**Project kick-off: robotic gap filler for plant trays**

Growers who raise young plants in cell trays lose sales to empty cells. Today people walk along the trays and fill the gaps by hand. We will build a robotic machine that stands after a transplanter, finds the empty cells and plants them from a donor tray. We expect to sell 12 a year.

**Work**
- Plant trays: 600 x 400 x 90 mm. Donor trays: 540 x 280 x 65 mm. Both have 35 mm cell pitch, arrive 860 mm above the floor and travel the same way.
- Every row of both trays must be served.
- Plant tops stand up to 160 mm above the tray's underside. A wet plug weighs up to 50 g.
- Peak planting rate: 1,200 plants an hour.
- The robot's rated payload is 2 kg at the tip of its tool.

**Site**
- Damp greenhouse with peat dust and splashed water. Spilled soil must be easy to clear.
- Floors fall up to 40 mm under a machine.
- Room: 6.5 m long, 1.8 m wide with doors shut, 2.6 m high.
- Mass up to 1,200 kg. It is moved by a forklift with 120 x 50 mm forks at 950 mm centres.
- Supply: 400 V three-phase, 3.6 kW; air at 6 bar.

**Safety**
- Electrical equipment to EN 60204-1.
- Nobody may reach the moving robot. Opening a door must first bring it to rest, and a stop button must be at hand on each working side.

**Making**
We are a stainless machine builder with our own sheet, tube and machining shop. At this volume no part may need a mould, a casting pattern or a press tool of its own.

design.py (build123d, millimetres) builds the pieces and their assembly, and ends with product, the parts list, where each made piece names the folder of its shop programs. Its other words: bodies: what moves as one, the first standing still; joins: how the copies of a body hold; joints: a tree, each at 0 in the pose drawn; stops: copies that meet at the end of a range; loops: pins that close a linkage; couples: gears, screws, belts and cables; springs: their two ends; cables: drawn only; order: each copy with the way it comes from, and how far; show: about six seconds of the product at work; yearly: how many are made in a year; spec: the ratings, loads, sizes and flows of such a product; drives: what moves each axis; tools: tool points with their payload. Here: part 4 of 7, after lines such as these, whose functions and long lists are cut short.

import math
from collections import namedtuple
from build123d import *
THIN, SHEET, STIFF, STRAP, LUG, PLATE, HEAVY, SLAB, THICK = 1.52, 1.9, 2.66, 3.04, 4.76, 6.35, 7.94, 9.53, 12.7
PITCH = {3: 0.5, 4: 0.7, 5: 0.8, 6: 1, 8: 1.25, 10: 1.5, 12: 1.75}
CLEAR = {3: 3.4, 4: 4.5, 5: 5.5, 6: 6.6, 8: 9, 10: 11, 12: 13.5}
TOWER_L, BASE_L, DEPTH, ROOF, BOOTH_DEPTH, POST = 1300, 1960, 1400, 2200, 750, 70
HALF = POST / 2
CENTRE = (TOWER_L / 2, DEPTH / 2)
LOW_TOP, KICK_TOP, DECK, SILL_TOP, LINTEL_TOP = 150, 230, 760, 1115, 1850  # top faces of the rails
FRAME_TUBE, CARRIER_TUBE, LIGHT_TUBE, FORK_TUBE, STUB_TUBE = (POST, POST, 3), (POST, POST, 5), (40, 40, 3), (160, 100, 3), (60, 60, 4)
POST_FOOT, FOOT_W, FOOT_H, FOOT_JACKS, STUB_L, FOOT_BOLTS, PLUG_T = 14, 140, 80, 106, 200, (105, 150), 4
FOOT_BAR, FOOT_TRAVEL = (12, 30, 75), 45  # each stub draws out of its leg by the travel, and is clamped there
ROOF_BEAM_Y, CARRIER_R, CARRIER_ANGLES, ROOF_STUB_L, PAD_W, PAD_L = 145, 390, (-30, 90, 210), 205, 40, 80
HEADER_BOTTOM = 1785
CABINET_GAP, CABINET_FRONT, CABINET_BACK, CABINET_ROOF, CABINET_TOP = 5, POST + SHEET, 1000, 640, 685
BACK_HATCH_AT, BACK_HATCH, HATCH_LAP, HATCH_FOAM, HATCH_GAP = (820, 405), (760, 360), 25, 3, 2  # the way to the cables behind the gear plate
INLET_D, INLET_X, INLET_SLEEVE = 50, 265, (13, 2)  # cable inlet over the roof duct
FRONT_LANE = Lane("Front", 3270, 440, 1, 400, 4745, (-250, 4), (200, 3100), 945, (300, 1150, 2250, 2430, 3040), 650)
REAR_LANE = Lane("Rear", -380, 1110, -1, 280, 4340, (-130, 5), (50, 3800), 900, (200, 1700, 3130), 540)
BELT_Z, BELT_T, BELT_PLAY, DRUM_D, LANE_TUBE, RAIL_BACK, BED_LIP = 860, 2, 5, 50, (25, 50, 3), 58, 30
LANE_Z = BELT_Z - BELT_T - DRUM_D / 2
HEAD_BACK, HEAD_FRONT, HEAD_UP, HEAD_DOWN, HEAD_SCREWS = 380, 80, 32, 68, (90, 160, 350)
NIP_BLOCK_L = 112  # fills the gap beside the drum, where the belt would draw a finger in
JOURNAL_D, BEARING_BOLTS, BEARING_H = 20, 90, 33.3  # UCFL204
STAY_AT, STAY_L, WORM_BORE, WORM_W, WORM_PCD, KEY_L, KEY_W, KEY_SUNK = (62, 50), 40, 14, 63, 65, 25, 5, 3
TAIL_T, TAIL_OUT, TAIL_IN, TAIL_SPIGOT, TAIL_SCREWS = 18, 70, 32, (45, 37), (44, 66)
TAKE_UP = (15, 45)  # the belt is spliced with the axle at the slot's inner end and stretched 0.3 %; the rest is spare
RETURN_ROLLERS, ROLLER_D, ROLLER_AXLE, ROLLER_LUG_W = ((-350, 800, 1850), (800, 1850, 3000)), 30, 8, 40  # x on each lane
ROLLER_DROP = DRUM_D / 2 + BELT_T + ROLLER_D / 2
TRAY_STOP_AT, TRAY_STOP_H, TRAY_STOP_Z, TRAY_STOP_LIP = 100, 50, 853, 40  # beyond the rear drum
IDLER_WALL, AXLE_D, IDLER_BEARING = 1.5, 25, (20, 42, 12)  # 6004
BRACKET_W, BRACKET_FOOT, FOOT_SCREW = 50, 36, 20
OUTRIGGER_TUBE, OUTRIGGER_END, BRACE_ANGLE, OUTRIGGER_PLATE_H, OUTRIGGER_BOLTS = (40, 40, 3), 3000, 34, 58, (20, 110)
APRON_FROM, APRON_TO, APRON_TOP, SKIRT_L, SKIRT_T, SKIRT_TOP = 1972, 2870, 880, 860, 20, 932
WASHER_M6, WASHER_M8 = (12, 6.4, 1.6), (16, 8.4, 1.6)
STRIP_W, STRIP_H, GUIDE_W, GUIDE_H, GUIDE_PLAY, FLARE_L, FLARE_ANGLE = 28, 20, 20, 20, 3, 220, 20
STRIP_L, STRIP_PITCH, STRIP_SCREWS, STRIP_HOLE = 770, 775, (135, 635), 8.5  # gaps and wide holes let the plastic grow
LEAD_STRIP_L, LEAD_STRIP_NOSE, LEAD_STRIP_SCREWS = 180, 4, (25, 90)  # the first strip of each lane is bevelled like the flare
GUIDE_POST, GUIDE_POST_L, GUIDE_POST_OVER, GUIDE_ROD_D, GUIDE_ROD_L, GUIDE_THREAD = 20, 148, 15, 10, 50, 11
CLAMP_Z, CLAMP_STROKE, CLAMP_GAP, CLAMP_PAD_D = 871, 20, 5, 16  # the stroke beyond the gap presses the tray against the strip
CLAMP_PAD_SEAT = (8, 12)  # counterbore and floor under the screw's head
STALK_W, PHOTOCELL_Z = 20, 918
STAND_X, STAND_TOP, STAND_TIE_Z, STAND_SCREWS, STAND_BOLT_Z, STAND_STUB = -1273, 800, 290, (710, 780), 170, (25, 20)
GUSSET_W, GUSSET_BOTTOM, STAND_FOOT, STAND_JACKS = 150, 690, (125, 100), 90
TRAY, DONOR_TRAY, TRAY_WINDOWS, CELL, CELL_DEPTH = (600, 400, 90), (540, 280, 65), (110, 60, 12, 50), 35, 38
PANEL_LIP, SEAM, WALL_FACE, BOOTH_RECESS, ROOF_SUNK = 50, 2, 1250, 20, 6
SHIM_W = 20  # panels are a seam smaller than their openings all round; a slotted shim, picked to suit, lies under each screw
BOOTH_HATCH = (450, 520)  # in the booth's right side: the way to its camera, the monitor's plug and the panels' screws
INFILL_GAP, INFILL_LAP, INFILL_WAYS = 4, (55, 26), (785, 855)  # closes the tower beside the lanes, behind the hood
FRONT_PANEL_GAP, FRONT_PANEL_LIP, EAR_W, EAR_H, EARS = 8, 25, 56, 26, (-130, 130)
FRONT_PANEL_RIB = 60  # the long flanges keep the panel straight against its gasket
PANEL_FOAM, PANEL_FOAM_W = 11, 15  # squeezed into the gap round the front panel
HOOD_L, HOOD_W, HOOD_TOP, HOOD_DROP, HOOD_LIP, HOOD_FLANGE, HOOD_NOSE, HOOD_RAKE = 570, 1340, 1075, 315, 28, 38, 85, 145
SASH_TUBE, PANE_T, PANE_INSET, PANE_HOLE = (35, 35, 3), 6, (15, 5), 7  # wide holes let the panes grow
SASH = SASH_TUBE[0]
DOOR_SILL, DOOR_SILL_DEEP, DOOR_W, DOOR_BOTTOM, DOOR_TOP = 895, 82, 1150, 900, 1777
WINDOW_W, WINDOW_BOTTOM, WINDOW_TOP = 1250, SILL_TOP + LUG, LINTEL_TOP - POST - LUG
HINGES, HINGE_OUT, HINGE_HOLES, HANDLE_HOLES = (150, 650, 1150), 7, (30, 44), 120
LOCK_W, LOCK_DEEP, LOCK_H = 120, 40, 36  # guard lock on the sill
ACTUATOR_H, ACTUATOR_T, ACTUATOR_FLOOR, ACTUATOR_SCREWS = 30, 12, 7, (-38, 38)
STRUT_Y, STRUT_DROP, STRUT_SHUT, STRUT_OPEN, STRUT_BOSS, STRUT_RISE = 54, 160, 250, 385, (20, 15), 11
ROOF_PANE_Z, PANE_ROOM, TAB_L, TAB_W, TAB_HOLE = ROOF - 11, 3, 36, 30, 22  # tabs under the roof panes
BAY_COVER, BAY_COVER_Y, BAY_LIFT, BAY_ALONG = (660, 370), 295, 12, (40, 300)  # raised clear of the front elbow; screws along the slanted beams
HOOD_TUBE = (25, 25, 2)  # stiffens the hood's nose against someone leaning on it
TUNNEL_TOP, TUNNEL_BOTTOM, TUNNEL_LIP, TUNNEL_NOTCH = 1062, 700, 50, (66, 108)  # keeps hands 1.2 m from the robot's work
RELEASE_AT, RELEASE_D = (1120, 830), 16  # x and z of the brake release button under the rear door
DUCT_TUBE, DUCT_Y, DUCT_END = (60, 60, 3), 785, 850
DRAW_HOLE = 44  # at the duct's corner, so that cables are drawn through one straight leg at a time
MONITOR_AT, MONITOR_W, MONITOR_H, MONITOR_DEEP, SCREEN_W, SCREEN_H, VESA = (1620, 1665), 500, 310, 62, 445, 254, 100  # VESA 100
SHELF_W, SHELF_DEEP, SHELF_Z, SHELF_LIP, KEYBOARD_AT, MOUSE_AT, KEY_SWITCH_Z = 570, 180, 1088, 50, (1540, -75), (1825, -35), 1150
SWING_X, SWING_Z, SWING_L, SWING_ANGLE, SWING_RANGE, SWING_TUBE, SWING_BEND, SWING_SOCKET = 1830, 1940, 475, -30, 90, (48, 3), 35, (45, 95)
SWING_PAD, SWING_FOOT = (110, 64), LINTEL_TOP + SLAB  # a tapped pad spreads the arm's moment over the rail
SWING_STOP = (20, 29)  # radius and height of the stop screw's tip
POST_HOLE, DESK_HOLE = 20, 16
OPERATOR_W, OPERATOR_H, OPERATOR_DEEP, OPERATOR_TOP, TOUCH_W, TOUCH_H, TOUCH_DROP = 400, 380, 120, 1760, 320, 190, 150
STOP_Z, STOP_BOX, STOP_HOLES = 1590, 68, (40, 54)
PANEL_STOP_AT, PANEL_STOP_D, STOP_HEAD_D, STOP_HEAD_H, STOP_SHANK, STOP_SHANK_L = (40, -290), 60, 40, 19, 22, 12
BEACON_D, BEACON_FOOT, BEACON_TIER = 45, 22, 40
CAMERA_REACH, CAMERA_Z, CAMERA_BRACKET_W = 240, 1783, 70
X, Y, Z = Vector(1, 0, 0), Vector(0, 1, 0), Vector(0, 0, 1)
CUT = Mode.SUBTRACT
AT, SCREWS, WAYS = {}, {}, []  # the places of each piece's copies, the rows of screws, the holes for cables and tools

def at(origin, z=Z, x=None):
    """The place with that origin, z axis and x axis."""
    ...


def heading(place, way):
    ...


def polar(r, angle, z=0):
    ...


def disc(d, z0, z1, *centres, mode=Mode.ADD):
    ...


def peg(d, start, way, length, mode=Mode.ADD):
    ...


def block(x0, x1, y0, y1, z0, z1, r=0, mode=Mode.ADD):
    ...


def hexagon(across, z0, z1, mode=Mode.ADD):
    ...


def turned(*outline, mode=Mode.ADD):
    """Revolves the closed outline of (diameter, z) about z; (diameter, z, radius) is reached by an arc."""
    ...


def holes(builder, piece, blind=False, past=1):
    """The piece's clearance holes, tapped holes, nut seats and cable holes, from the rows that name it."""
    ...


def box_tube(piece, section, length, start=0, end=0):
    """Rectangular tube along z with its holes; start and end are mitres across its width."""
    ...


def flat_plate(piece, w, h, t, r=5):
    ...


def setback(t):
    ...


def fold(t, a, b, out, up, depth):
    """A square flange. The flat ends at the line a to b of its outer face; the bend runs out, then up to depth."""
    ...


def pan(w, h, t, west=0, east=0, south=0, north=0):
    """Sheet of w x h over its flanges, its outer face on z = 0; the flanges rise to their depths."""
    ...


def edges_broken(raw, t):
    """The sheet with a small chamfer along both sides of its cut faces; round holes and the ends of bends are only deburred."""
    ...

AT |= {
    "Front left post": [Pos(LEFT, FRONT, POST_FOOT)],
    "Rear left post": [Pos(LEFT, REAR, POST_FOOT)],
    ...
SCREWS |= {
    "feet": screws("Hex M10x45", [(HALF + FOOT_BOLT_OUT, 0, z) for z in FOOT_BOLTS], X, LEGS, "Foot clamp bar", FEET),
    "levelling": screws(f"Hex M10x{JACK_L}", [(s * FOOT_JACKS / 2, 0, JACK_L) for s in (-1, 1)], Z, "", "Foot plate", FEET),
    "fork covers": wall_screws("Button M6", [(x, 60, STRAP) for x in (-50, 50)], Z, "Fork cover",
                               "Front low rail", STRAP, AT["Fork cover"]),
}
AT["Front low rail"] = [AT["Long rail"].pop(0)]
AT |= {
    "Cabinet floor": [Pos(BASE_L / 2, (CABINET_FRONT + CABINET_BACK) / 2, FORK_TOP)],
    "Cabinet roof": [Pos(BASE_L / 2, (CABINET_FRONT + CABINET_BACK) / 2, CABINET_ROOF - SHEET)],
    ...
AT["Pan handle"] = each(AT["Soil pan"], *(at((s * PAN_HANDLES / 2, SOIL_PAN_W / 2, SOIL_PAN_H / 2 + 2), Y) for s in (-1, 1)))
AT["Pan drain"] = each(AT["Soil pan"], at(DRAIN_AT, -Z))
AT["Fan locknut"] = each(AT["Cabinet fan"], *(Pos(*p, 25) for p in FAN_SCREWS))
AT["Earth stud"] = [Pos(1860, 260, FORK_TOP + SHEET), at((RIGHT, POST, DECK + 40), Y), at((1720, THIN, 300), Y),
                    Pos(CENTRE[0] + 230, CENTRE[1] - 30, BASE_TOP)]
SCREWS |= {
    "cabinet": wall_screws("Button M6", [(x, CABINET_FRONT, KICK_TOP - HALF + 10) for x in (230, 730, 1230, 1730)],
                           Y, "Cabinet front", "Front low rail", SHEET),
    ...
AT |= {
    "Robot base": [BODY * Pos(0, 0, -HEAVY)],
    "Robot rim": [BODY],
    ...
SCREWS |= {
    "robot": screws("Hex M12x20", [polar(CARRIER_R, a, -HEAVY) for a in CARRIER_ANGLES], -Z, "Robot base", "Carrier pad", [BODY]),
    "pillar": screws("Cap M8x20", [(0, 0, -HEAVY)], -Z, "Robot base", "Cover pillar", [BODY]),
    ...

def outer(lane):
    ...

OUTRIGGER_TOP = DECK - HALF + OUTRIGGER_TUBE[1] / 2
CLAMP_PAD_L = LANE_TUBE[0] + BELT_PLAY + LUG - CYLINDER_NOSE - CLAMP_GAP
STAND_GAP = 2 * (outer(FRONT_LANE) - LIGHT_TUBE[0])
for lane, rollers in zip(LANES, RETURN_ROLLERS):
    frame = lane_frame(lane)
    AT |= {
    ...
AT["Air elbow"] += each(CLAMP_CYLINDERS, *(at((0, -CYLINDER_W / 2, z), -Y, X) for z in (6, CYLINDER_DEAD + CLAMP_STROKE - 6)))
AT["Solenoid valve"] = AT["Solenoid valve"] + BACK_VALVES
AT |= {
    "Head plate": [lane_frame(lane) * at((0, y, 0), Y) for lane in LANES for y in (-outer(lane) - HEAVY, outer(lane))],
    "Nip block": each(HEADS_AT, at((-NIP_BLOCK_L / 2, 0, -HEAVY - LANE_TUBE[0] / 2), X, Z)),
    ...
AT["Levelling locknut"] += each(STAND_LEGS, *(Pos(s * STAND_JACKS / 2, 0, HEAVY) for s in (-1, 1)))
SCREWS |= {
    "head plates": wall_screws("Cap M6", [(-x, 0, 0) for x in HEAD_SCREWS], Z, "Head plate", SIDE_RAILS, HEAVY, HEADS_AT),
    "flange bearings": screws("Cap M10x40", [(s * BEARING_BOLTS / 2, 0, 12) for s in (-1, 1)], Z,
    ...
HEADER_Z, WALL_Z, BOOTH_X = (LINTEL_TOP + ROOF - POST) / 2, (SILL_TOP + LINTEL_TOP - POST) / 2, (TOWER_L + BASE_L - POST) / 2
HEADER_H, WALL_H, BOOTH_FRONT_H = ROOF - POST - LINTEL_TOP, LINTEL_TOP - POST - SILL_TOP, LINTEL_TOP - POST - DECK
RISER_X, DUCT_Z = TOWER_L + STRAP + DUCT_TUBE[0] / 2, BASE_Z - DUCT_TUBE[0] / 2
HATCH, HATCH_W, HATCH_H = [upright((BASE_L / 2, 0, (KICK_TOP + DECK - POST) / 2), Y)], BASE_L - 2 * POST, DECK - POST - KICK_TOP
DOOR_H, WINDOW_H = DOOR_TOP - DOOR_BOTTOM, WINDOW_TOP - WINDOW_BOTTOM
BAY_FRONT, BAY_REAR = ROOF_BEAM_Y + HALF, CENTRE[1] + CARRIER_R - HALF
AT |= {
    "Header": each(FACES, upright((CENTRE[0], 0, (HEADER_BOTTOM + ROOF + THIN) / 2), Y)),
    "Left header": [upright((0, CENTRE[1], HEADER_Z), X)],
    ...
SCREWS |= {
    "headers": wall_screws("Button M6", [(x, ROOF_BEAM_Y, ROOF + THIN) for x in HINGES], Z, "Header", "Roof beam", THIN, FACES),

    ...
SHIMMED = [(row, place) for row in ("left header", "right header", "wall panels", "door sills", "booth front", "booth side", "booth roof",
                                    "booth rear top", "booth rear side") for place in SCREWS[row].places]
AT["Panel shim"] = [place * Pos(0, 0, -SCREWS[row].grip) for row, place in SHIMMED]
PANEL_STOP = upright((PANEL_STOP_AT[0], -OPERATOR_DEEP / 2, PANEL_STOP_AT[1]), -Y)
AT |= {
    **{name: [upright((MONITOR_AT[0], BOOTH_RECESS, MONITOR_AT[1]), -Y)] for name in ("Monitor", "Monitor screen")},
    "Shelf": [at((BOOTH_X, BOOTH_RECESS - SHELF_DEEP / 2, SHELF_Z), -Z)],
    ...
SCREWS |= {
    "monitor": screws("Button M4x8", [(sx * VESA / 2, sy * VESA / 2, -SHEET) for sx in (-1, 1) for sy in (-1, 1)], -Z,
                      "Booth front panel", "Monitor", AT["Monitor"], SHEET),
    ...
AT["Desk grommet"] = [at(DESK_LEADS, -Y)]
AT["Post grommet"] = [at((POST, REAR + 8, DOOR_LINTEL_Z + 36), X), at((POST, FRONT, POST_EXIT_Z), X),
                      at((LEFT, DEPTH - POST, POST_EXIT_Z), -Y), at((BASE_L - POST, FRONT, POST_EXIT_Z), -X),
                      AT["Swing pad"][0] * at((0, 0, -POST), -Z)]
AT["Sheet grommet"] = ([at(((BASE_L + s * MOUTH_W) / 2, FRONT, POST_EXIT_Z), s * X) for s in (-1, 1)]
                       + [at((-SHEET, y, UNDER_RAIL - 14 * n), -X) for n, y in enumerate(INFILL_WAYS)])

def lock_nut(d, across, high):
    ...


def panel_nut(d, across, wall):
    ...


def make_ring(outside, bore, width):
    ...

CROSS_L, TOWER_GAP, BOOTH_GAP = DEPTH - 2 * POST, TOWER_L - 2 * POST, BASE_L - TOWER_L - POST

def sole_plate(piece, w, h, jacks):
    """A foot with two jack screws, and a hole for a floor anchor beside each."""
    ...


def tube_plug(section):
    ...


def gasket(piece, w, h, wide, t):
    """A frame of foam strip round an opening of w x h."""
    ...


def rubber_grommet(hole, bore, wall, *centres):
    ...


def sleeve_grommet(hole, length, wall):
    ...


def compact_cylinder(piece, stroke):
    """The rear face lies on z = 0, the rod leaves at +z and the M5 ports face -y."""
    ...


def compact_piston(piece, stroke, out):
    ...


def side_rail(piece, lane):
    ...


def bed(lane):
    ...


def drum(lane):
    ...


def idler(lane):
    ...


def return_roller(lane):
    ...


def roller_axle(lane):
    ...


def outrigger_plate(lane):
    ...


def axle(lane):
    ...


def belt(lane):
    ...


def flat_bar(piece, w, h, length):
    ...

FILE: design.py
def guide(lane):
    with BuildPart() as bar:
        add(flat_bar(f"{lane.name} guide", GUIDE_W, GUIDE_H, lane.guide[1] - lane.guide[0]))
        for x in lane.guide_posts:
            peg(6, (-GUIDE_W, 0, x - lane.guide[0]), X, 2 * GUIDE_W, mode=CUT)
    return bar.part


def make_front_outer_rail():
    return side_rail("Front outer rail", FRONT_LANE)


def make_front_inner_rail():
    return side_rail("Front inner rail", FRONT_LANE)


def make_rear_outer_rail():
    return side_rail("Rear outer rail", REAR_LANE)


def make_rear_inner_rail():
    return side_rail("Rear inner rail", REAR_LANE)


def make_front_bed():
    return bed(FRONT_LANE)


def make_rear_bed():
    return bed(REAR_LANE)


def make_front_drum():
    return drum(FRONT_LANE)


def make_rear_drum():
    return drum(REAR_LANE)


def make_front_idler():
    return idler(FRONT_LANE)


def make_rear_idler():
    return idler(REAR_LANE)


def make_front_axle():
    return axle(FRONT_LANE)


def make_rear_axle():
    return axle(REAR_LANE)


def make_front_belt():
    return belt(FRONT_LANE)


def make_rear_belt():
    return belt(REAR_LANE)


def make_wear_strip():
    return flat_bar("Wear strip", STRIP_W, STRIP_H, STRIP_L)

def make_lead_strip():
    half, bevel = STRIP_W / 2, (STRIP_W - LEAD_STRIP_NOSE) / math.tan(math.radians(FLARE_ANGLE))
    with BuildPart() as strip:
        with BuildSketch(Plane.XZ):
            Polygon((-half, 0), (half, 0), (half, LEAD_STRIP_L - bevel), (LEAD_STRIP_NOSE - half, LEAD_STRIP_L), (-half, LEAD_STRIP_L), align=None)
        extrude(amount=STRIP_H / 2, both=True)
        holes(strip, "Lead strip")
    return strip.part


def make_front_return_roller():
    return return_roller(FRONT_LANE)


def make_rear_return_roller():
    return return_roller(REAR_LANE)


def make_front_roller_axle():
    return roller_axle(FRONT_LANE)


def make_rear_roller_axle():
    return roller_axle(REAR_LANE)


def make_roller_lug():
    with BuildPart() as lug:
        block(-ROLLER_LUG_W / 2, ROLLER_LUG_W / 2, -ROLLER_DROP - 12, 12, 0, STRAP, 8)
        disc(ROLLER_AXLE + 0.3, 0, STRAP, (0, -ROLLER_DROP), mode=CUT)
        holes(lug, "Roller lug")
    return lug.part


def raw_tray_stop():
    """The donor tray waits against it, until it is lifted out."""
    return panel("Tray stop", 2 * (outer(REAR_LANE) + HEAVY + STRAP), TRAY_STOP_H, STRAP, west=TRAY_STOP_LIP, east=TRAY_STOP_LIP)


def make_tray_stop():
    return edges_broken(raw_tray_stop(), STRAP)


def make_nip_block():
    with BuildPart() as bar:
        add(flat_bar("Nip block", *LANE_TUBE[:2], NIP_BLOCK_L))
        peg(JOURNAL_D + 4, (-LANE_TUBE[0], 0, NIP_BLOCK_L / 2), X, 2 * LANE_TUBE[0], mode=CUT)
    return bar.part


def make_cable_saddle():
    with BuildPart() as saddle:
        block(-6, 6, -8.5, 8.5, 0, 11)
        block(-6, 6, -7.5, 7.5, 1, 10, mode=CUT)
    return saddle.part


def make_front_guide():
    return guide(FRONT_LANE)


def make_rear_guide():
    return guide(REAR_LANE)


def make_skirt():
    return flat_bar("Skirt", SKIRT_T, SKIRT_TOP - BELT_Z + BELT_T, SKIRT_L)


def make_strip_washer():
    return make_ring(*WASHER_M6)


def make_torque_stay():
    return make_ring(20, CLEAR[8], STAY_L)


def make_idler_inner_ring():
    return make_ring(27, IDLER_BEARING[0], IDLER_BEARING[2])


def make_idler_outer_ring():
    return make_ring(IDLER_BEARING[1], 27.2, IDLER_BEARING[2])


def raw_front_outrigger_plate():
    return outrigger_plate(FRONT_LANE)


def make_front_outrigger_plate():
    return edges_broken(raw_front_outrigger_plate(), PLATE)


def raw_rear_outrigger_plate():
    return outrigger_plate(REAR_LANE)


def make_rear_outrigger_plate():
    return edges_broken(raw_rear_outrigger_plate(), PLATE)


def make_outrigger_arm():
    return box_tube("Outrigger arm", OUTRIGGER_TUBE, OUTRIGGER_END - BASE_L - PLATE)


def make_arm_plug():
    return tube_plug(OUTRIGGER_TUBE)


def make_clamp_cylinder():
    return compact_cylinder("Clamp cylinder", CLAMP_STROKE)


def make_clamp_piston():
    return compact_piston("Clamp piston", CLAMP_STROKE, 0)


def make_stand_leg():
    with BuildPart() as leg:
        add(box_tube("Stand leg", LIGHT_TUBE, STAND_TOP - POST_FOOT))
        with BuildSketch(Plane.XZ), Locations((0, STAND_BOLT_Z - POST_FOOT - FOOT_TRAVEL / 2)):
            SlotCenterToCenter(FOOT_TRAVEL, CLEAR[8], rotation=90)
        extrude(amount=-LIGHT_TUBE[1], mode=CUT)
    return leg.part


def make_stand_tie():
    return box_tube("Stand tie", LIGHT_TUBE, STAND_GAP)


def make_stand_stub():
    return flat_bar("Stand stub", *STAND_STUB, STUB_L)


def make_stand_foot():
    return sole_plate("Stand foot", *STAND_FOOT, STAND_JACKS)


def make_stand_washer():
    return make_ring(*WASHER_M8)


def make_outrigger_brace():
    rise = DECK - LOW_TOP - OUTRIGGER_TUBE[1] / 2
    return box_tube("Outrigger brace", OUTRIGGER_TUBE, rise / math.sin(math.radians(BRACE_ANGLE)), -BRACE_ANGLE, 90 - BRACE_ANGLE)


def raw_head_plate():
    with BuildPart() as plate:
        block(-HEAD_BACK, HEAD_FRONT, -HEAD_UP, HEAD_DOWN, 0, HEAVY, 8)
        disc(JOURNAL_D + 16, 0, HEAVY, mode=CUT)
        holes(plate, "Head plate")
    return plate.part


def make_head_plate():
    return edges_broken(raw_head_plate(), HEAVY)


def make_flange_bearing():
    with BuildPart() as housing:
        with BuildSketch():
            with Locations((-BEARING_BOLTS / 2, 0), (BEARING_BOLTS / 2, 0)):
                Circle(11.5)
            Polygon((-49, -10.5), (-12, -27), (12, -27), (49, -10.5), (49, 10.5), (12, 27), (-12, 27), (-49, 10.5), align=None)
        extrude(amount=12)
        turned((0, 0), (60, 0), (60, 22), (54, 25.5), (0, 25.5))
        turned((0, 0), (28.3, 0), (28.3, 9.95), (34.1, 9.95), (34.1, 20.05), (28.3, 20.05), (28.3, 25.5), (0, 25.5), mode=CUT)
        holes(housing, "Flange bearing")
    return housing.part


def make_bearing_insert():
    with BuildPart() as ring:
        turned((JOURNAL_D, 2.3), (28.2, 2.3), (28.2, 10), (34, 10), (34, 20), (28.2, 20), (28.2, BEARING_H), (JOURNAL_D, BEARING_H))
        holes(ring, "Bearing insert")
    return ring.part


def make_drum_key():
    with BuildPart() as key:
        with BuildSketch():
            SlotOverall(KEY_L, KEY_W)
        extrude(amount=KEY_W)
    return key.part


def make_gear_motor():
    mid = WORM_W / 2
    with BuildPart() as case:
        block(-40, 40, -40, 57, 0, WORM_W, 10)  # worm gearbox
        for d, start, length in ((56, -40, 15), (90, -55, 12), (104, -67, 120), (112, -187, 55), (58, -242, 35)):  # neck, flange, stator, fan cowl, encoder
            peg(d, (start, 30, mid), -X, length)
        with Locations(at((-127, 30, mid), X)), PolarLocations(53, 12, 15):
            Box(6, 3, 110)
        block(-165, -85, -8, 68, mid + 40, mid + 92, 6)  # terminal box
        disc(25.1, 0, WORM_W, mode=CUT)
        disc(48.1, mid - 8.05, mid + 8.05, mode=CUT)
        holes(case, "Gear motor")
    return case.part


def make_gear_motor_shaft():
    with BuildPart() as shaft:
        disc(25, 0, WORM_W)
        disc(48, WORM_W / 2 - 8, WORM_W / 2 + 8)  # worm wheel
        disc(WORM_BORE, 0, WORM_W, mode=CUT)
        block(0, WORM_BORE / 2 + 2.3, -KEY_W / 2, KEY_W / 2, 0, WORM_W, mode=CUT)
    return shaft.part


def make_torque_arm():
    with BuildPart() as arm:
        with BuildSketch():
            Circle(WORM_PCD / 2 + 10)
            with Locations(Vector(STAY_AT) / 2):
                SlotCenterToCenter(math.hypot(*STAY_AT), 30, rotation=math.degrees(math.atan2(STAY_AT[1], STAY_AT[0])))
            Circle(16, mode=CUT)
        extrude(amount=LUG)
        holes(arm, "Torque arm")
    return arm.part


def make_tail_block():
    (deep, high), (slack, spare) = TAIL_SPIGOT, TAKE_UP
    with BuildPart() as tail:
        with BuildSketch() as side:
            with Locations((TAIL_OUT, 0)):
                Rectangle(TAIL_OUT + TAIL_IN - 4, LANE_TUBE[1], align=(Align.MAX, Align.CENTER))
                Rectangle(TAIL_OUT + TAIL_IN + deep, high, align=(Align.MAX, Align.CENTER))
            fillet([v for v in side.vertices() if abs(v.Y) < LANE_TUBE[1] / 2 - 1 or v.X > 0], 4.5)
            with Locations(((spare - slack) / 2, 0)):
                SlotCenterToCenter(slack + spare, JOURNAL_D + 0.1, mode=CUT)
        extrude(amount=-TAIL_T)
        peg(CLEAR[8], (TAIL_OUT, 0, -TAIL_T / 2), -X, TAIL_OUT, mode=CUT)
        holes(tail, "Tail block", past=6)
    return tail.part


def angle_foot(piece, length, bottom, top):
    """An angle that lies on a lane's flank and stands on its outward foot."""
    low = bottom - LANE_Z + setback(STRAP)
    with BuildPart() as angle:
        block(-length / 2, length / 2, low, top - LANE_Z, 0, STRAP)
        fold(STRAP, (-length / 2, low), (length / 2, low), -Y, Z, BRACKET_FOOT)
        fillet(angle.edges().filter_by(Axis.Z).group_by(Axis.Y)[-1], 5)
        holes(angle, piece)
    return angle.part


def make_lane_bracket():
    return angle_foot("Lane bracket", BRACKET_W, DECK, LANE_Z + 18)


def raw_apron():
    return angle_foot("Apron", APRON_TO - APRON_FROM, OUTRIGGER_TOP, APRON_TOP)


def make_apron():
    return edges_broken(raw_apron(), STRAP)


def make_guide_post():
    half = GUIDE_POST / 2
    with BuildPart() as post:
        block(-half, half, -half, half, GUIDE_POST_OVER - GUIDE_POST_L, GUIDE_POST_OVER)
        peg(GUIDE_ROD_D + 0.1, (0, -half, 0), Y, GUIDE_POST, mode=CUT)
        disc(6, 0, GUIDE_POST_OVER, mode=CUT)
        holes(post, "Guide post")
    return post.part


def make_guide_rod():
    with BuildPart() as rod:
        turned((0, -GUIDE_THREAD), (4.8, -GUIDE_THREAD), (6, 0.6 - GUIDE_THREAD), (6, -2), (4.6, -2), (4.6, 0), (GUIDE_ROD_D, 0),
               (GUIDE_ROD_D, GUIDE_ROD_L - 1), (GUIDE_ROD_D - 2, GUIDE_ROD_L), (0, GUIDE_ROD_L))
    return rod.part


def make_guide_lever():
    with BuildPart() as lever:
        turned((0, 0), (4.8, 0), (6, 0.6), (6, 12), (10, 12), (10, 16), (14, 16), (13, 32), (0, 32))
        with Locations(Pos(0, 0, 27) * Rot(0, -18, 0)):
            Box(46, 9, 6, align=(Align.MIN, Align.CENTER, Align.CENTER))
    return lever.part


def make_entry_flare():
    with BuildPart() as flare:
        block(-GUIDE_W / 2, GUIDE_W / 2, -GUIDE_H / 2, GUIDE_H / 2, -GUIDE_W, FLARE_L)
        split(bisect_by=Plane.XY.rotated((0, FLARE_ANGLE, 0)), keep=Keep.TOP)
    return flare.part


def make_clamp_bracket():
    with BuildPart() as bracket:
        block(-30, 30, -20, CLAMP_Z - LANE_Z + 17, 0, LUG, 4)
        disc(10, 0, LUG, (0, CLAMP_Z - LANE_Z), mode=CUT)
        holes(bracket, "Clamp bracket")
    return bracket.part


def make_clamp_pad():
    with BuildPart() as pad:
        turned((CLEAR[4], 0), (9, 0), (9, 1), (CLAMP_PAD_D, 1), (CLAMP_PAD_D, CLAMP_PAD_L - 1), (CLAMP_PAD_D - 2, CLAMP_PAD_L),
               (CLAMP_PAD_SEAT[0], CLAMP_PAD_L), CLAMP_PAD_SEAT, (CLEAR[4], CLAMP_PAD_SEAT[1]))
    return pad.part


def make_photocell_stalk():
    with BuildPart() as stalk:
        block(-STALK_W / 2, STALK_W / 2, -20, PHOTOCELL_Z - LANE_Z + 12, 0, HEAVY, 4)
        disc(10, 0, HEAVY, (0, PHOTOCELL_Z - LANE_Z), mode=CUT)
        holes(stalk, "Photocell stalk")
    return stalk.part


def make_photocell():
    with BuildPart() as cell:
        block(-10, 10, -20, 12, 0, 20, 2)
        disc(8, 0, 1, mode=CUT)  # lens
        holes(cell, "Photocell")
    return cell.part


def make_stand_gusset():
    half, low = LIGHT_TUBE[0] / 2 + 2, GUSSET_BOTTOM - LANE_Z
    with BuildPart() as gusset:
        with BuildSketch() as side:
            Polygon((-half, low), (half, low), (GUSSET_W / 2, -25), (GUSSET_W / 2, 20),
                    (-GUSSET_W / 2, 20), (-GUSSET_W / 2, -25), align=None)
            fillet(side.vertices(), 6)
        extrude(amount=STRAP)
        holes(gusset, "Stand gusset")
    return gusset.part


def plug_tray(size, windows=None):
    length, width, high = size
    with BuildPart() as tray:
        block(-length / 2, length / 2, -width / 2, width / 2, 0, high, 8)
        if windows:
            leg, skid, sill, head = windows
            block(leg - length / 2, length / 2 - leg, -width, width, sill, head, mode=CUT)
            block(-length, length, skid - width / 2, width / 2 - skid, 0, head, mode=CUT)
        with BuildSketch(Plane.XY.offset(high)):
            Rectangle(CELL - 3, CELL - 3)
        cell = extrude(amount=-CELL_DEPTH, taper=6, mode=Mode.PRIVATE)
        with GridLocations(CELL, CELL, (length - 10) // CELL, (width - 10) // CELL):
            add(cell, mode=CUT)
    return tray.part


def make_plant_tray():
    return plug_tray(TRAY, TRAY_WINDOWS)


def make_donor_tray():
    return plug_tray(DONOR_TRAY)


# ---------------------------------------------------------------- Panels, hood, window and doors
def panel(piece, w, h, t=THIN, **flanges):
    with BuildPart() as sheet:
        pan(w, h, t, **flanges)
        holes(sheet, piece)
    return sheet.part


def raw_header():
    return panel("Header", TOWER_GAP - 2 * SEAM, ROOF + THIN - HEADER_BOTTOM, north=ROOF_BEAM_Y + HALF)


def make_header():
    return edges_broken(raw_header(), THIN)


def raw_left_header():
    return panel("Left header", CROSS_L - 2 * SEAM, HEADER_H - 2 * SEAM, south=PANEL_LIP, north=PANEL_LIP)


def make_left_header():
    return edges_broken(raw_left_header(), THIN)


def make_wall_panel():
    return panel("Wall panel", CROSS_L / 2 - 2 * SEAM, WALL_H - 2 * SEAM, west=20, east=20, south=PANEL_LIP, north=PANEL_LIP)


def door_sill(piece):
    return panel(piece, TOWER_GAP - 2 * SEAM, DOOR_SILL - DECK - SEAM, SHEET, west=PANEL_LIP, east=PANEL_LIP, north=DOOR_SILL_DEEP)


def raw_front_sill():
    return door_sill("Front sill")


def make_front_sill():
    return edges_broken(raw_front_sill(), SHEET)


def raw_rear_sill():
    return door_sill("Rear sill")


def make_rear_sill():
    return edges_broken(raw_rear_sill(), SHEET)


def make_release_button():
    with BuildPart() as button:
        turned((0, -30), (13, -30), (13, -18), (RELEASE_D, -18), (RELEASE_D, 0), (20, 0), (19, 2), (12, 2), (12, 4), (0, 4))
    return button.part


def make_release_button_nut():
    return panel_nut(RELEASE_D, 19, SHEET)


def make_booth_front_panel():
    return panel("Booth front panel", BOOTH_GAP - 2 * SEAM, BOOTH_FRONT_H - 2 * SEAM, SHEET, west=PANEL_LIP, east=PANEL_LIP, south=20, north=20)


def make_booth_side_panel():
    w, h = BOOTH_HATCH
    with BuildPart() as side:
        pan(BOOTH_DEPTH - 2 * POST - 2 * SEAM, WALL_H - 2 * SEAM, THIN, west=PANEL_LIP, east=PANEL_LIP, south=20, north=20)
        block(-w / 2, w / 2, -h / 2, h / 2, 0, THIN, 10, mode=CUT)
        holes(side, "Booth side panel")
    return side.part


def raw_booth_hatch():
    return flat_plate("Booth hatch", *(size + 2 * HATCH_LAP for size in BOOTH_HATCH), THIN)


def make_booth_hatch():
    return edges_broken(raw_booth_hatch(), THIN)


def make_panel_shim():
    with BuildPart() as shim:
        with BuildSketch():
            RectangleRounded(SHIM_W, SHIM_W, 2)
            with Locations((-SHIM_W / 2, 0)):
                SlotCenterToCenter(SHIM_W, 7, mode=CUT)
        extrude(amount=SEAM)
    return shim.part


def raw_hood_infill():
    (below, above), top = INFILL_LAP, SILL_TOP - POST
    half, end = outer(FRONT_LANE) + INFILL_GAP, REAR_LANE.y - outer(REAR_LANE) - HEAVY - INFILL_GAP
    with BuildPart() as infill:
        block(POST + INFILL_GAP, end, DECK - below, top + above, 0, SHEET, 4)
        block(FRONT_LANE.y - half, FRONT_LANE.y + half, DECK, SILL_TOP, 0, SHEET, 4, mode=CUT)
        holes(infill, "Hood infill")
    return infill.part


def make_hood_infill():
    return edges_broken(raw_hood_infill(), SHEET)


def make_booth_rear_panel():
    return panel("Booth rear panel", BOOTH_GAP - 2 * SEAM, WALL_H - 2 * SEAM, east=PANEL_LIP, south=20, north=PANEL_LIP)


def make_booth_roof():
    return panel("Booth roof", BOOTH_GAP - 2 * SEAM, BOOTH_DEPTH - 2 * POST - 2 * SEAM, west=PANEL_LIP, east=PANEL_LIP, south=15, north=15)


def make_window_rail():
    return box_tube("Window rail", SASH_TUBE, WINDOW_W)


def make_window_stile():
    return box_tube("Window stile", SASH_TUBE, WINDOW_H - 2 * SASH)


def make_window_pad():
    return flat_plate("Window pad", 40, 20, LUG, 2)


def make_window_pane():
    return flat_plate("Window pane", WINDOW_W - 2 * PANE_INSET[0], WINDOW_H - 2 * PANE_INSET[1], PANE_T)


def make_door_top_rail():
    return box_tube("Door top rail", SASH_TUBE, DOOR_W)


def make_door_bottom_rail():
    return box_tube("Door bottom rail", SASH_TUBE, DOOR_W)


def make_door_stile():
    return box_tube("Door stile", SASH_TUBE, DOOR_H - 2 * SASH)


def make_door_pane():
    return flat_plate("Door pane", DOOR_W - 2 * PANE_INSET[0], DOOR_H - 2 * PANE_INSET[1], PANE_T)


def roof_pane(piece, facing, y0, y1):
    """Shades the bay between a top rail and the slanted beam on the side it is facing."""
    side = math.copysign(CENTRE[0] - POST - PANE_ROOM, polar(1, facing).X)
    with BuildPart() as pane:
        block(0, side, y0 - CENTRE[1] + PANE_ROOM, y1 - CENTRE[1] - PANE_ROOM, 0, PANE_T)
        split(bisect_by=Plane(polar(CARRIER_R + HALF + PANE_ROOM, facing), z_dir=polar(1, facing)), keep=Keep.TOP)
        fillet(pane.edges().filter_by(Axis.Z), 5)
        holes(pane, piece)
    return pane.part


def make_left_roof_pane():
    return roof_pane("Left roof pane", 210, BAY_FRONT, CENTRE[1] - HALF)


def make_rear_roof_pane():
    return roof_pane("Rear roof pane", 150, CENTRE[1] + HALF, BAY_REAR)


def make_right_roof_pane():
    return roof_pane("Right roof pane", -30, BAY_FRONT, BAY_REAR)


def make_roof_tab():
    with BuildPart() as tab:
        block(0, TAB_L, -TAB_W / 2, TAB_W / 2, 0, PLATE)
        fillet(tab.edges().filter_by(Axis.Z).group_by(Axis.X)[-1], 8)
        holes(tab, "Roof tab")
    return tab.part


def make_bay_cover():
    """Closes the front roof bay above the front elbow's highest place."""
    return flat_plate("Bay cover", *BAY_COVER, PANE_T)


def make_bay_spacer():
    return make_ring(20, CLEAR[5], BAY_LIFT)


def make_strut_boss():
    return make_ring(STRUT_BOSS[0], 6, STRUT_BOSS[1])


def make_riser_duct():
    return box_tube("Riser duct", DUCT_TUBE, DUCT_Z - CABINET_ROOF, end=45)


def make_roof_duct():
    return box_tube("Roof duct", DUCT_TUBE, RISER_X - DUCT_END, end=45)


def make_duct_tab():
    return flat_plate("Duct tab", 90, 40, STRAP)


def make_duct_plug():
    return tube_plug(DUCT_TUBE)


def make_draw_plug():
    with BuildPart() as plug:
        add(rubber_grommet(DRAW_HOLE, DRAW_HOLE - 6, DUCT_TUBE[2]))
        disc(DRAW_HOLE, 0, 3)
    return plug.part


def make_inlet_grommet():
    return sleeve_grommet(INLET_D, *INLET_SLEEVE)


def raw_right_header():
    x, y, half = CENTRE[1] - DUCT_Y, DUCT_Z - HEADER_Z, DUCT_TUBE[0] / 2 + SEAM
    with BuildPart() as header:
        add(panel("Right header", CROSS_L - 2 * SEAM, HEADER_H - 2 * SEAM, south=PANEL_LIP, north=PANEL_LIP))
        block(x - half, x + half, y - half, y + half, 0, THIN, 4, mode=CUT)
    return header.part


def make_right_header():
    return edges_broken(raw_right_header(), THIN)


def make_front_panel():
    with BuildPart() as front:
        pan(HATCH_W - 2 * FRONT_PANEL_GAP, HATCH_H - 2 * FRONT_PANEL_GAP, THIN, FRONT_PANEL_LIP, FRONT_PANEL_LIP, FRONT_PANEL_RIB, FRONT_PANEL_RIB)
    return front.part


def make_panel_ear():
    return flat_plate("Panel ear", EAR_W, EAR_H, STRAP)


def make_panel_seal():
    return gasket("Panel seal", HATCH_W - 2 * PANEL_FOAM, HATCH_H - 2 * PANEL_FOAM, PANEL_FOAM, PANEL_FOAM_W)


def make_hood_stiffener():
    return box_tube("Hood stiffener", HOOD_TUBE, HOOD_W - 2 * setback(SHEET))


def raw_hood():
    bend, half = setback(SHEET), HOOD_W / 2
    nose, edge = bend - HOOD_L, half - bend
    with BuildPart() as hood:
        block(nose, -bend, -edge, edge, -SHEET, 0)
        fold(SHEET, (nose, -edge), (nose, edge), -X, -Z, HOOD_LIP)
        fold(SHEET, (-bend, -edge, -SHEET), (-bend, edge, -SHEET), X, Z, HOOD_FLANGE)
        for s in (-1, 1):
            fold(SHEET, (nose, s * edge), (-bend, s * edge), s * Y, -Z, HOOD_DROP)
            fold(SHEET, (-bend, s * half, -HOOD_DROP), (-bend, s * half, 70 - HOOD_DROP), X, -s * Y, HOOD_FLANGE)
        with BuildSketch(Plane.XZ):  # raked cheeks
            Polygon((nose, -HOOD_NOSE), (nose, -HOOD_DROP), (nose + HOOD_RAKE, -HOOD_DROP), align=None)
        extrude(amount=HOOD_W, both=True, mode=CUT)
        holes(hood, "Hood")
    return hood.part


def make_hood():
    return edges_broken(raw_hood(), SHEET)


def raw_rear_tunnel():
    bend, (notch_x, notch_y) = setback(SHEET), TUNNEL_NOTCH
    end, back = BASE_L - TOWER_L - bend, DEPTH - BOOTH_DEPTH + SHEET - bend
    with BuildPart() as tunnel:
        block(bend, end, bend, back, -SHEET, 0)
        block(0, notch_x, 0, notch_y, -SHEET, 0, mode=CUT)  # round the cable duct
        fold(SHEET, (bend, notch_y, -SHEET), (bend, back, -SHEET), -X, Z, TUNNEL_LIP)
        fold(SHEET, (notch_x, bend, -SHEET), (end, bend, -SHEET), -Y, Z, TUNNEL_LIP)
        fold(SHEET, (end, bend, -SHEET), (end, back, -SHEET), X, Z, TUNNEL_LIP)
        fold(SHEET, (bend, back), (end, back), Y, -Z, TUNNEL_TOP - TUNNEL_BOTTOM)
        holes(tunnel, "Rear tunnel")
    return tunnel.part


def make_rear_tunnel():
    return edges_broken(raw_rear_tunnel(), SHEET)


def bow_handle(piece):
    half = HANDLE_HOLES / 2 + 13
    with BuildPart() as handle:
        with BuildSketch(Plane.XZ) as bow:
            Polygon((-half, 0), (26 - half, 0), (32 - half, 26), (half - 32, 26), (half - 26, 0), (half, 0),
                    (half - 10, 40), (10 - half, 40), align=None)
            fillet([v for v in bow.vertices() if v.Y > 1], 9)
        extrude(amount=13, both=True)
        disc(10, 6, 40, (-HANDLE_HOLES / 2, 0), (HANDLE_HOLES / 2, 0), mode=CUT)
        holes(handle, piece)
    return handle.part


def make_door_handle():
    return bow_handle("Door handle")


def make_door_actuator():
    with BuildPart() as actuator:
        add(flat_plate("Door actuator", LOCK_W, ACTUATOR_H, ACTUATOR_T, 3))
        disc(8, ACTUATOR_FLOOR, ACTUATOR_T, *((x, 0) for x in ACTUATOR_SCREWS), mode=CUT)
    return actuator.part


def make_door_switch():
    with BuildPart() as switch:
        block(-LOCK_W / 2, LOCK_W / 2, 0, LOCK_DEEP, 0, LOCK_H, 2)
        holes(switch, "Door switch")
    return switch.part


def make_fixed_leaf():
    with BuildPart() as leaf:
        block(-25, 25, 0, 31, 0, 5, 4)
        peg(12, (-25, 0, HINGE_OUT), X, 50)
        block(-12.1, 12.1, -7, 7, 0, 14, mode=CUT)
        peg(6, (-25, 0, HINGE_OUT), X, 50)
        holes(leaf, "Fixed leaf")
    return leaf.part


def make_door_leaf():
    with BuildPart() as leaf:
        block(-25, 25, -31, -7, 0, 5, 4)
        block(-12, 12, -8, -2, 1, 5)
        peg(12, (-12, 0, HINGE_OUT), X, 24)
        peg(6.1, (-12, 0, HINGE_OUT), X, 24, mode=CUT)
        holes(leaf, "Door leaf")
    return leaf.part


def make_strut_lug():
    with BuildPart() as lug:
        block(SASH - STRUT_Y, 12, -20, 20, 0, LUG)
        fillet(lug.edges().filter_by(Axis.Z).group_by(Axis.X)[-1], 10)
        disc(CLEAR[6] - 0.4, 0, LUG, mode=CUT)
    return lug.part


def make_strut_locknut():
    return lock_nut(6, 10, 5.2)


def make_strut_stud():
    with BuildPart() as stud:
        hexagon(8, 0, 4)
        disc(6, -12.5, 0)
        disc(5.4, 0, STRUT_RISE)
        with Locations((0, 0, STRUT_RISE)):
            Sphere(5)
    return stud.part


def strut_socket(x, way):
    disc(16, STRUT_RISE - 1, STRUT_RISE + 7, (x, 0))
    peg(10, (x + 6 * way, 0, STRUT_RISE), way * X, 14)
    with Locations((x, 0, STRUT_RISE)):
        Sphere(5.05, mode=CUT)


def make_strut_tube():
    with BuildPart() as tube:
        peg(18, (20, 0, STRUT_RISE), X, 192)
        peg(15, (26, 0, STRUT_RISE), X, 174, mode=CUT)
        peg(8.1, (26, 0, STRUT_RISE), X, 190, mode=CUT)
        strut_socket(0, 1)
    return tube.part


def make_strut_rod():
    piston = 200 - (STRUT_OPEN - STRUT_SHUT)
    with BuildPart() as rod:
        peg(14.9, (piston, 0, STRUT_RISE), -X, 8)
        peg(8, (piston, 0, STRUT_RISE), X, STRUT_SHUT - 20 - piston)
        strut_socket(STRUT_SHUT, -1)
    return rod.part


# ---------------------------------------------------------------- Operator station, stop buttons, beacon and cameras
def make_monitor():
    with BuildPart() as case:
        block(-MONITOR_W / 2, MONITOR_W / 2, -MONITOR_H / 2, MONITOR_H / 2, BOOTH_RECESS + 2, MONITOR_DEEP, 8)
        chamfer(case.edges().group_by(Axis.Z)[-1], 2)
        block(-130, 130, -90, 90, 0, BOOTH_RECESS + 2, 8)
        block(-SCREEN_W / 2 - 1, SCREEN_W / 2 + 1, -SCREEN_H / 2 - 1, SCREEN_H / 2 + 1, MONITOR_DEEP - 3, MONITOR_DEEP, mode=CUT)
        holes(case, "Monitor")
    return case.part


def make_monitor_screen():
    with BuildPart() as screen:
        block(-SCREEN_W / 2, SCREEN_W / 2, -SCREEN_H / 2, SCREEN_H / 2, MONITOR_DEEP - 3, MONITOR_DEEP)
    return screen.part


def raw_shelf():
    return panel("Shelf", SHELF_W, SHELF_DEEP, STIFF, west=20, east=20, south=SHELF_LIP)


def make_shelf():
    return edges_broken(raw_shelf(), STIFF)


def make_keyboard():
    with BuildPart() as keyboard:
        block(-220, 220, -70, 70, 0, 14, 6)
        with Locations((0, 0, 16)), GridLocations(23, 24, 18, 5):
            Box(19, 20, 4)
    return keyboard.part


def make_mouse():
    with BuildPart() as mouse:
        block(-50, 50, -30, 30, 0, 34, 26)
        fillet(mouse.edges().group_by(Axis.Z)[-1], 20)
    return mouse.part


def make_key_switch():
    with BuildPart() as switch:
        turned((0, -40), (20, -40), (20, -14), (22, -14), (22, 0), (30, 0), (28, 14), (0, 14))
        block(-2, 2, -12, 12, 14, 38, 1)
    return switch.part


def make_key_switch_nut():
    return panel_nut(22, 27, SHEET)


def make_swing_pad():
    return flat_plate("Swing pad", *SWING_PAD, SLAB)


def make_swing_base():
    with BuildPart() as base:
        block(-50, 50, -32, 32, 0, 8, 8)
        turned((0, 8), (64, 8), (64, 36), (58, 42), (0, 42))
        turned((0, 0), (36, 0), (36, 10), (54.1, 10), (54.1, 20.1), (48.1, 20.1), (48.1, 42), (0, 42), mode=CUT)
        holes(base, "Swing base")
    return base.part


def tube_elbow():
    """A hollow bend from -z to +x, with a socket for the swing tube."""
    with BuildSketch(Plane.XY.offset(-SWING_BEND)) as ring:
        Circle(27)
        Circle(18, mode=CUT)
    revolve(ring.sketch, Axis((SWING_BEND, 0, -SWING_BEND), Y), 90)
    peg(62, (SWING_BEND, 0, 0), X, SWING_SOCKET[1] - SWING_BEND)
    peg(36, (SWING_BEND, 0, 0), X, SWING_SOCKET[1], mode=CUT)
    peg(SWING_TUBE[0] + 0.1, (SWING_SOCKET[0], 0, 0), X, SWING_SOCKET[1], mode=CUT)


def make_swing_elbow():
    foot = SWING_FOOT - SWING_Z
    with BuildPart() as elbow:
        tube_elbow()
        turned((36, foot + 10), (54, foot + 10), (54, foot + 20), (48, foot + 20), (48, foot + 43),
               (54, foot + 43), (54, -SWING_BEND), (36, -SWING_BEND))
        with BuildSketch(Plane.XZ.rotated((0, 0, 180 - SWING_RANGE))) as track:  # for the stop screw
            with Locations((SWING_STOP[0] - 0.2, foot + SWING_STOP[1])):
                Rectangle(6, 8.4, align=(Align.MIN, Align.CENTER))
        revolve(track.sketch, Axis.Z, SWING_RANGE, mode=CUT)
        for end in (180 - SWING_RANGE, 180):
            peg(8.1, polar(SWING_STOP[0] - 0.3, end, foot + SWING_STOP[1]), polar(1, end), 6, mode=CUT)
        holes(elbow, "Swing elbow")
    return elbow.part


def make_swing_tube():
    return make_ring(SWING_TUBE[0], SWING_TUBE[0] - 2 * SWING_TUBE[1], SWING_L - 2 * SWING_SOCKET[0])


def make_panel_elbow():
    foot = OPERATOR_TOP - SWING_Z
    with BuildPart() as elbow:
        tube_elbow()
        turned((36, foot), (92, foot), (92, foot + 8), (62, foot + 8), (62, foot + 75), (54, foot + 80),
               (54, -SWING_BEND), (36, -SWING_BEND))
        holes(elbow, "Panel elbow")
    return elbow.part


def make_operator_panel():
    with BuildPart() as case:
        block(-OPERATOR_W / 2, OPERATOR_W / 2, -OPERATOR_DEEP / 2, OPERATOR_DEEP / 2, -OPERATOR_H, 0)
        fillet(case.edges().filter_by(Axis.Y), 8)
        block(-TOUCH_W / 2 - 1, TOUCH_W / 2 + 1, -OPERATOR_DEEP / 2, 3 - OPERATOR_DEEP / 2, -TOUCH_DROP - TOUCH_H / 2 - 1,
              TOUCH_H / 2 + 1 - TOUCH_DROP, mode=CUT)
        for x in (-160, -100, 100, 160):  # start, stop, hold and reset
            peg(26, (x, -OPERATOR_DEEP / 2, 45 - OPERATOR_H), -Y, 5)
        disc(36, -20, 0, mode=CUT)
        block(-20, PANEL_STOP_AT[0] + 20, -20, 20, PANEL_STOP_AT[1] - 20, -24, mode=CUT)  # wiring space
        disc(14, -24, 0, mode=CUT)
        peg(STOP_SHANK, PANEL_STOP.position, Y, OPERATOR_DEEP / 2, mode=CUT)
        holes(case, "Operator panel")
    return case.part


def make_operator_screen():
    with BuildPart() as screen:
        block(-TOUCH_W / 2, TOUCH_W / 2, -OPERATOR_DEEP / 2, 3 - OPERATOR_DEEP / 2, -TOUCH_DROP - TOUCH_H / 2, TOUCH_H / 2 - TOUCH_DROP)
    return screen.part


def make_stop_base():
    half = STOP_BOX / 2
    with BuildPart() as base:
        block(-half, half, -half, half, 0, 27, 5)
        block(2.5 - half, half - 2.5, 2.5 - half, half - 2.5, 2.5, 27, 3, mode=CUT)
        disc(11.6, -4, 0)  # moulded cable bush
        disc(9, -4, 2.5, mode=CUT)
        holes(base, "Stop base")
    return base.part


def make_post_grommet():
    return rubber_grommet(POST_HOLE, POST_HOLE - 4, FRAME_TUBE[2])


def make_desk_grommet():
    return rubber_grommet(DESK_HOLE, DESK_HOLE - 4, SHEET)


def make_sheet_grommet():
    return rubber_grommet(POST_HOLE, POST_HOLE - 4, SHEET)


def make_stop_lid():
    half = STOP_BOX / 2
    with BuildPart() as lid:
        block(-half, half, -half, half, 27, 53, 5)
        fillet(lid.edges().group_by(Axis.Z)[-1], 2)
        block(2.5 - half, half - 2.5, 2.5 - half, half - 2.5, 27, 50.5, 3, mode=CUT)
        disc(22, 50, 53, mode=CUT)
        with Locations((0, 0, 53)), GridLocations(STOP_BOX - 13, STOP_BOX - 13, 2, 2):  # sunk lid screws
            Cylinder(3, 3, mode=CUT)
    return lid.part


def make_stop_collar():
    with BuildPart() as collar:
        turned((0, 15), (29, 15), (29, 50.5), (22, 50.5), (22, 53), (29.5, 53), (29.5, 64), (18, 64), (18, 73), (0, 73))
    return collar.part


def mushroom(z):
    with BuildPart() as head:
        disc(STOP_HEAD_D, z, z + STOP_HEAD_H)
        fillet(head.edges().group_by(Axis.Z)[-1], 9)
    return head.part


def make_stop_head():
    return mushroom(73)


def make_panel_stop_collar():
    with BuildPart() as collar:
        turned((0, -STOP_SHANK_L), (STOP_SHANK, -STOP_SHANK_L), (STOP_SHANK, 0), (PANEL_STOP_D, 0), (PANEL_STOP_D, 2),
               (29.5, 2), (29.5, 11), (18, 11), (18, 20), (0, 20))
    return collar.part


def make_panel_stop_head():
    return mushroom(20)

def make_beacon_foot():
    with BuildPart() as foot:
        block(-12, 12, -38, 38, 0, 3, 6)
        disc(BEACON_D, 0, BEACON_FOOT)
        holes(foot, "Beacon foot")
    return foot.part


def make_beacon_tier():
    with BuildPart() as tier:
        disc(BEACON_D, 0, BEACON_TIER)
        chamfer(tier.edges().filter_by(GeomType.CIRCLE), 2)
    return tier.part


def make_camera_bracket():
    half, bend = CAMERA_BRACKET_W / 2, setback(LUG)
    with BuildPart() as bracket:
        block(-half, half, -CAMERA_REACH - 25, -bend, 0, LUG)
        fold(LUG, (-half, -bend), (half, -bend), Y, Z, 38)
        fillet(bracket.edges().filter_by(Axis.Z).group_by(Axis.Y)[0], 10)
        holes(bracket, "Camera bracket")
    return bracket.part


def make_camera():
    with BuildPart() as camera:
        block(-22, 22, -22, 22, 0, 42, 3)
        turned((0, 42), (33, 42), (33, 66), (30, 66), (30, 76), (33, 76), (33, 80), (26, 80), (26, 77), (0, 77))
        holes(camera, "Camera")
    return camera.part


def make_ring_light():
    with BuildPart() as light:
        turned((30, 66), (110, 66), (110, 86), (50, 86), (34, 76), (30, 76))
    return light.part


# ---------------------------------------------------------------- Parts list, joins, joints, order and wiring
PIECES, BODIES, NUTS = {}, {"frame": []}, {}
JOINS, JOINTS, STOPS, LOOPS, COUPLES, SPRINGS, DRIVES, ORDER, CABLES = ([] for _ in range(9))
STAINLESS, FREE_CUTTING, ALUMINIUM, ACETAL = "stainless steel 304", "stainless steel 303", "aluminium 6061-T6", "acetal (POM)"


def made(names, material=STAINLESS, finish="brushed stainless steel", **more):
    for name in names.split(", "):
        PIECES[name] = {"folder": name.lower().replace(" ", "_"), "material": material, "finish": finish, **more}


def bought(name, what, material, finish, grams=None, **more):
    PIECES[name] = {"bought": what, "material": material, "finish": finish, **({"grams": grams} if grams else {}), **more}


def thread(male, d, start, end, pitch=None):
    return {"male": male, "d": d, "pitch": pitch or PITCH[d], "from": xyz(start), "to": xyz(end)}


def xyz(v):
    return [round(c, 5) + 0 for c in v]


def screw_name(row):
    return f"{row.kind} screw M{row.d}x{row.length}"


def copies(what, k=0, of=1):
    """(name, place) of a piece's copies, or of a row's screws: the k-th of so many equal shares."""
    if what in SCREWS:
        name = screw_name(SCREWS[what])
        first = sum(len(SCREWS[r].places) for r in list(SCREWS)[:list(SCREWS).index(what)] if screw_name(SCREWS[r]) == name)
        found = [(f"{name}-{first + i + 1}", place) for i, place in enumerate(SCREWS[what].places)]
    else:
        found = [(f"{what}-{i + 1}", place) for i, place in enumerate(AT[what])]
    return found[k * len(found) // of:(k + 1) * len(found) // of]


def names(whats, k=0, of=1):
    return [name for what in whats.split(", ") for name, _ in copies(what, k, of)]


def join(how, first, second):
    """Joins each copy of the first piece to the copy of the second that its share belongs to."""
    a, b = names(first), names(second)
    JOINS.extend([name, b[i * len(b) // len(a)], how] for i, name in enumerate(a))


def weld(name, *others):
    JOINS.extend([name, other, "weld"] for other in others)  # TIG


def put(whats, way, travel, k=0, of=1):
    """Steps that bring copies in from one side."""
    return [{"put": [name], "from": xyz(way), "travel": travel} for name in names(whats, k, of)]


def seat(whats, way, travel, k=0, of=1):
    """Steps that bring each copy in along one of its own axes."""
    return [{"put": [name], "from": xyz(heading(place, way)), "travel": travel} for what in whats.split(", ")
            for name, place in copies(what, k, of)]


def drive_in(rows, k=0, of=1, sunk=10):
    steps = {}
    for row in rows.split(", "):
        for name, place in copies(row, k, of):
            way = xyz(heading(place, Z))
            steps.setdefault((row, *way), {"put": [], "from": way, "travel": SCREWS[row].length + sunk})["put"].append(name)
    return list(steps.values())


def shim(rows, k=0, of=1):
    """Steps that slide in the shims of those rows of screws, from behind their panel."""
    steps = [step for step, (row, _) in zip(seat("Panel shim", X, PANEL_LIP), SHIMMED) if row in rows.split(", ")]
    return steps[k * len(steps) // of:(k + 1) * len(steps) // of]


def holder(row, place):
    """The copy that the rivet nut at place is set in: the one whose axis passes nearest."""
    local = {name: (copy.inverse() * place).position for piece in row.into for name, copy in copies(piece)}
    return min(local, key=lambda name: (round(math.hypot(local[name].X, local[name].Y)), abs(local[name].Z)))


def set_nuts(whats, k=0, of=1):
    """Steps that set the rivet nuts of those copies, once they are welded."""
    steps = {}
    for wall in names(whats, k, of):
        for name, place in NUTS.get(wall, []):
            way = xyz(heading(place, Z))
            steps.setdefault((wall, *way), {"put": [], "from": way, "travel": 20})["put"].append(name)
    return list(steps.values())


def unit(whats, way, travel, k=0, of=1):
    """The parts of one bought unit, in one step."""
    return [{"put": names(whats, k, of), "from": xyz(way), "travel": travel}]


def via(steps, *moves):
    """The same steps, with further moves on their way outward."""
    return [{"put": step["put"], "path": [xyz(Vector(step["from"]) * step["travel"]), *map(xyz, moves)]} for step in steps]


def group(name, steps, *path):
    """Builds steps aside, and brings them in along the path, which runs from their place outward."""
    return [{"group": name, "steps": steps}, {"put": ["@" + name], "path": [xyz(move) for move in path]}]
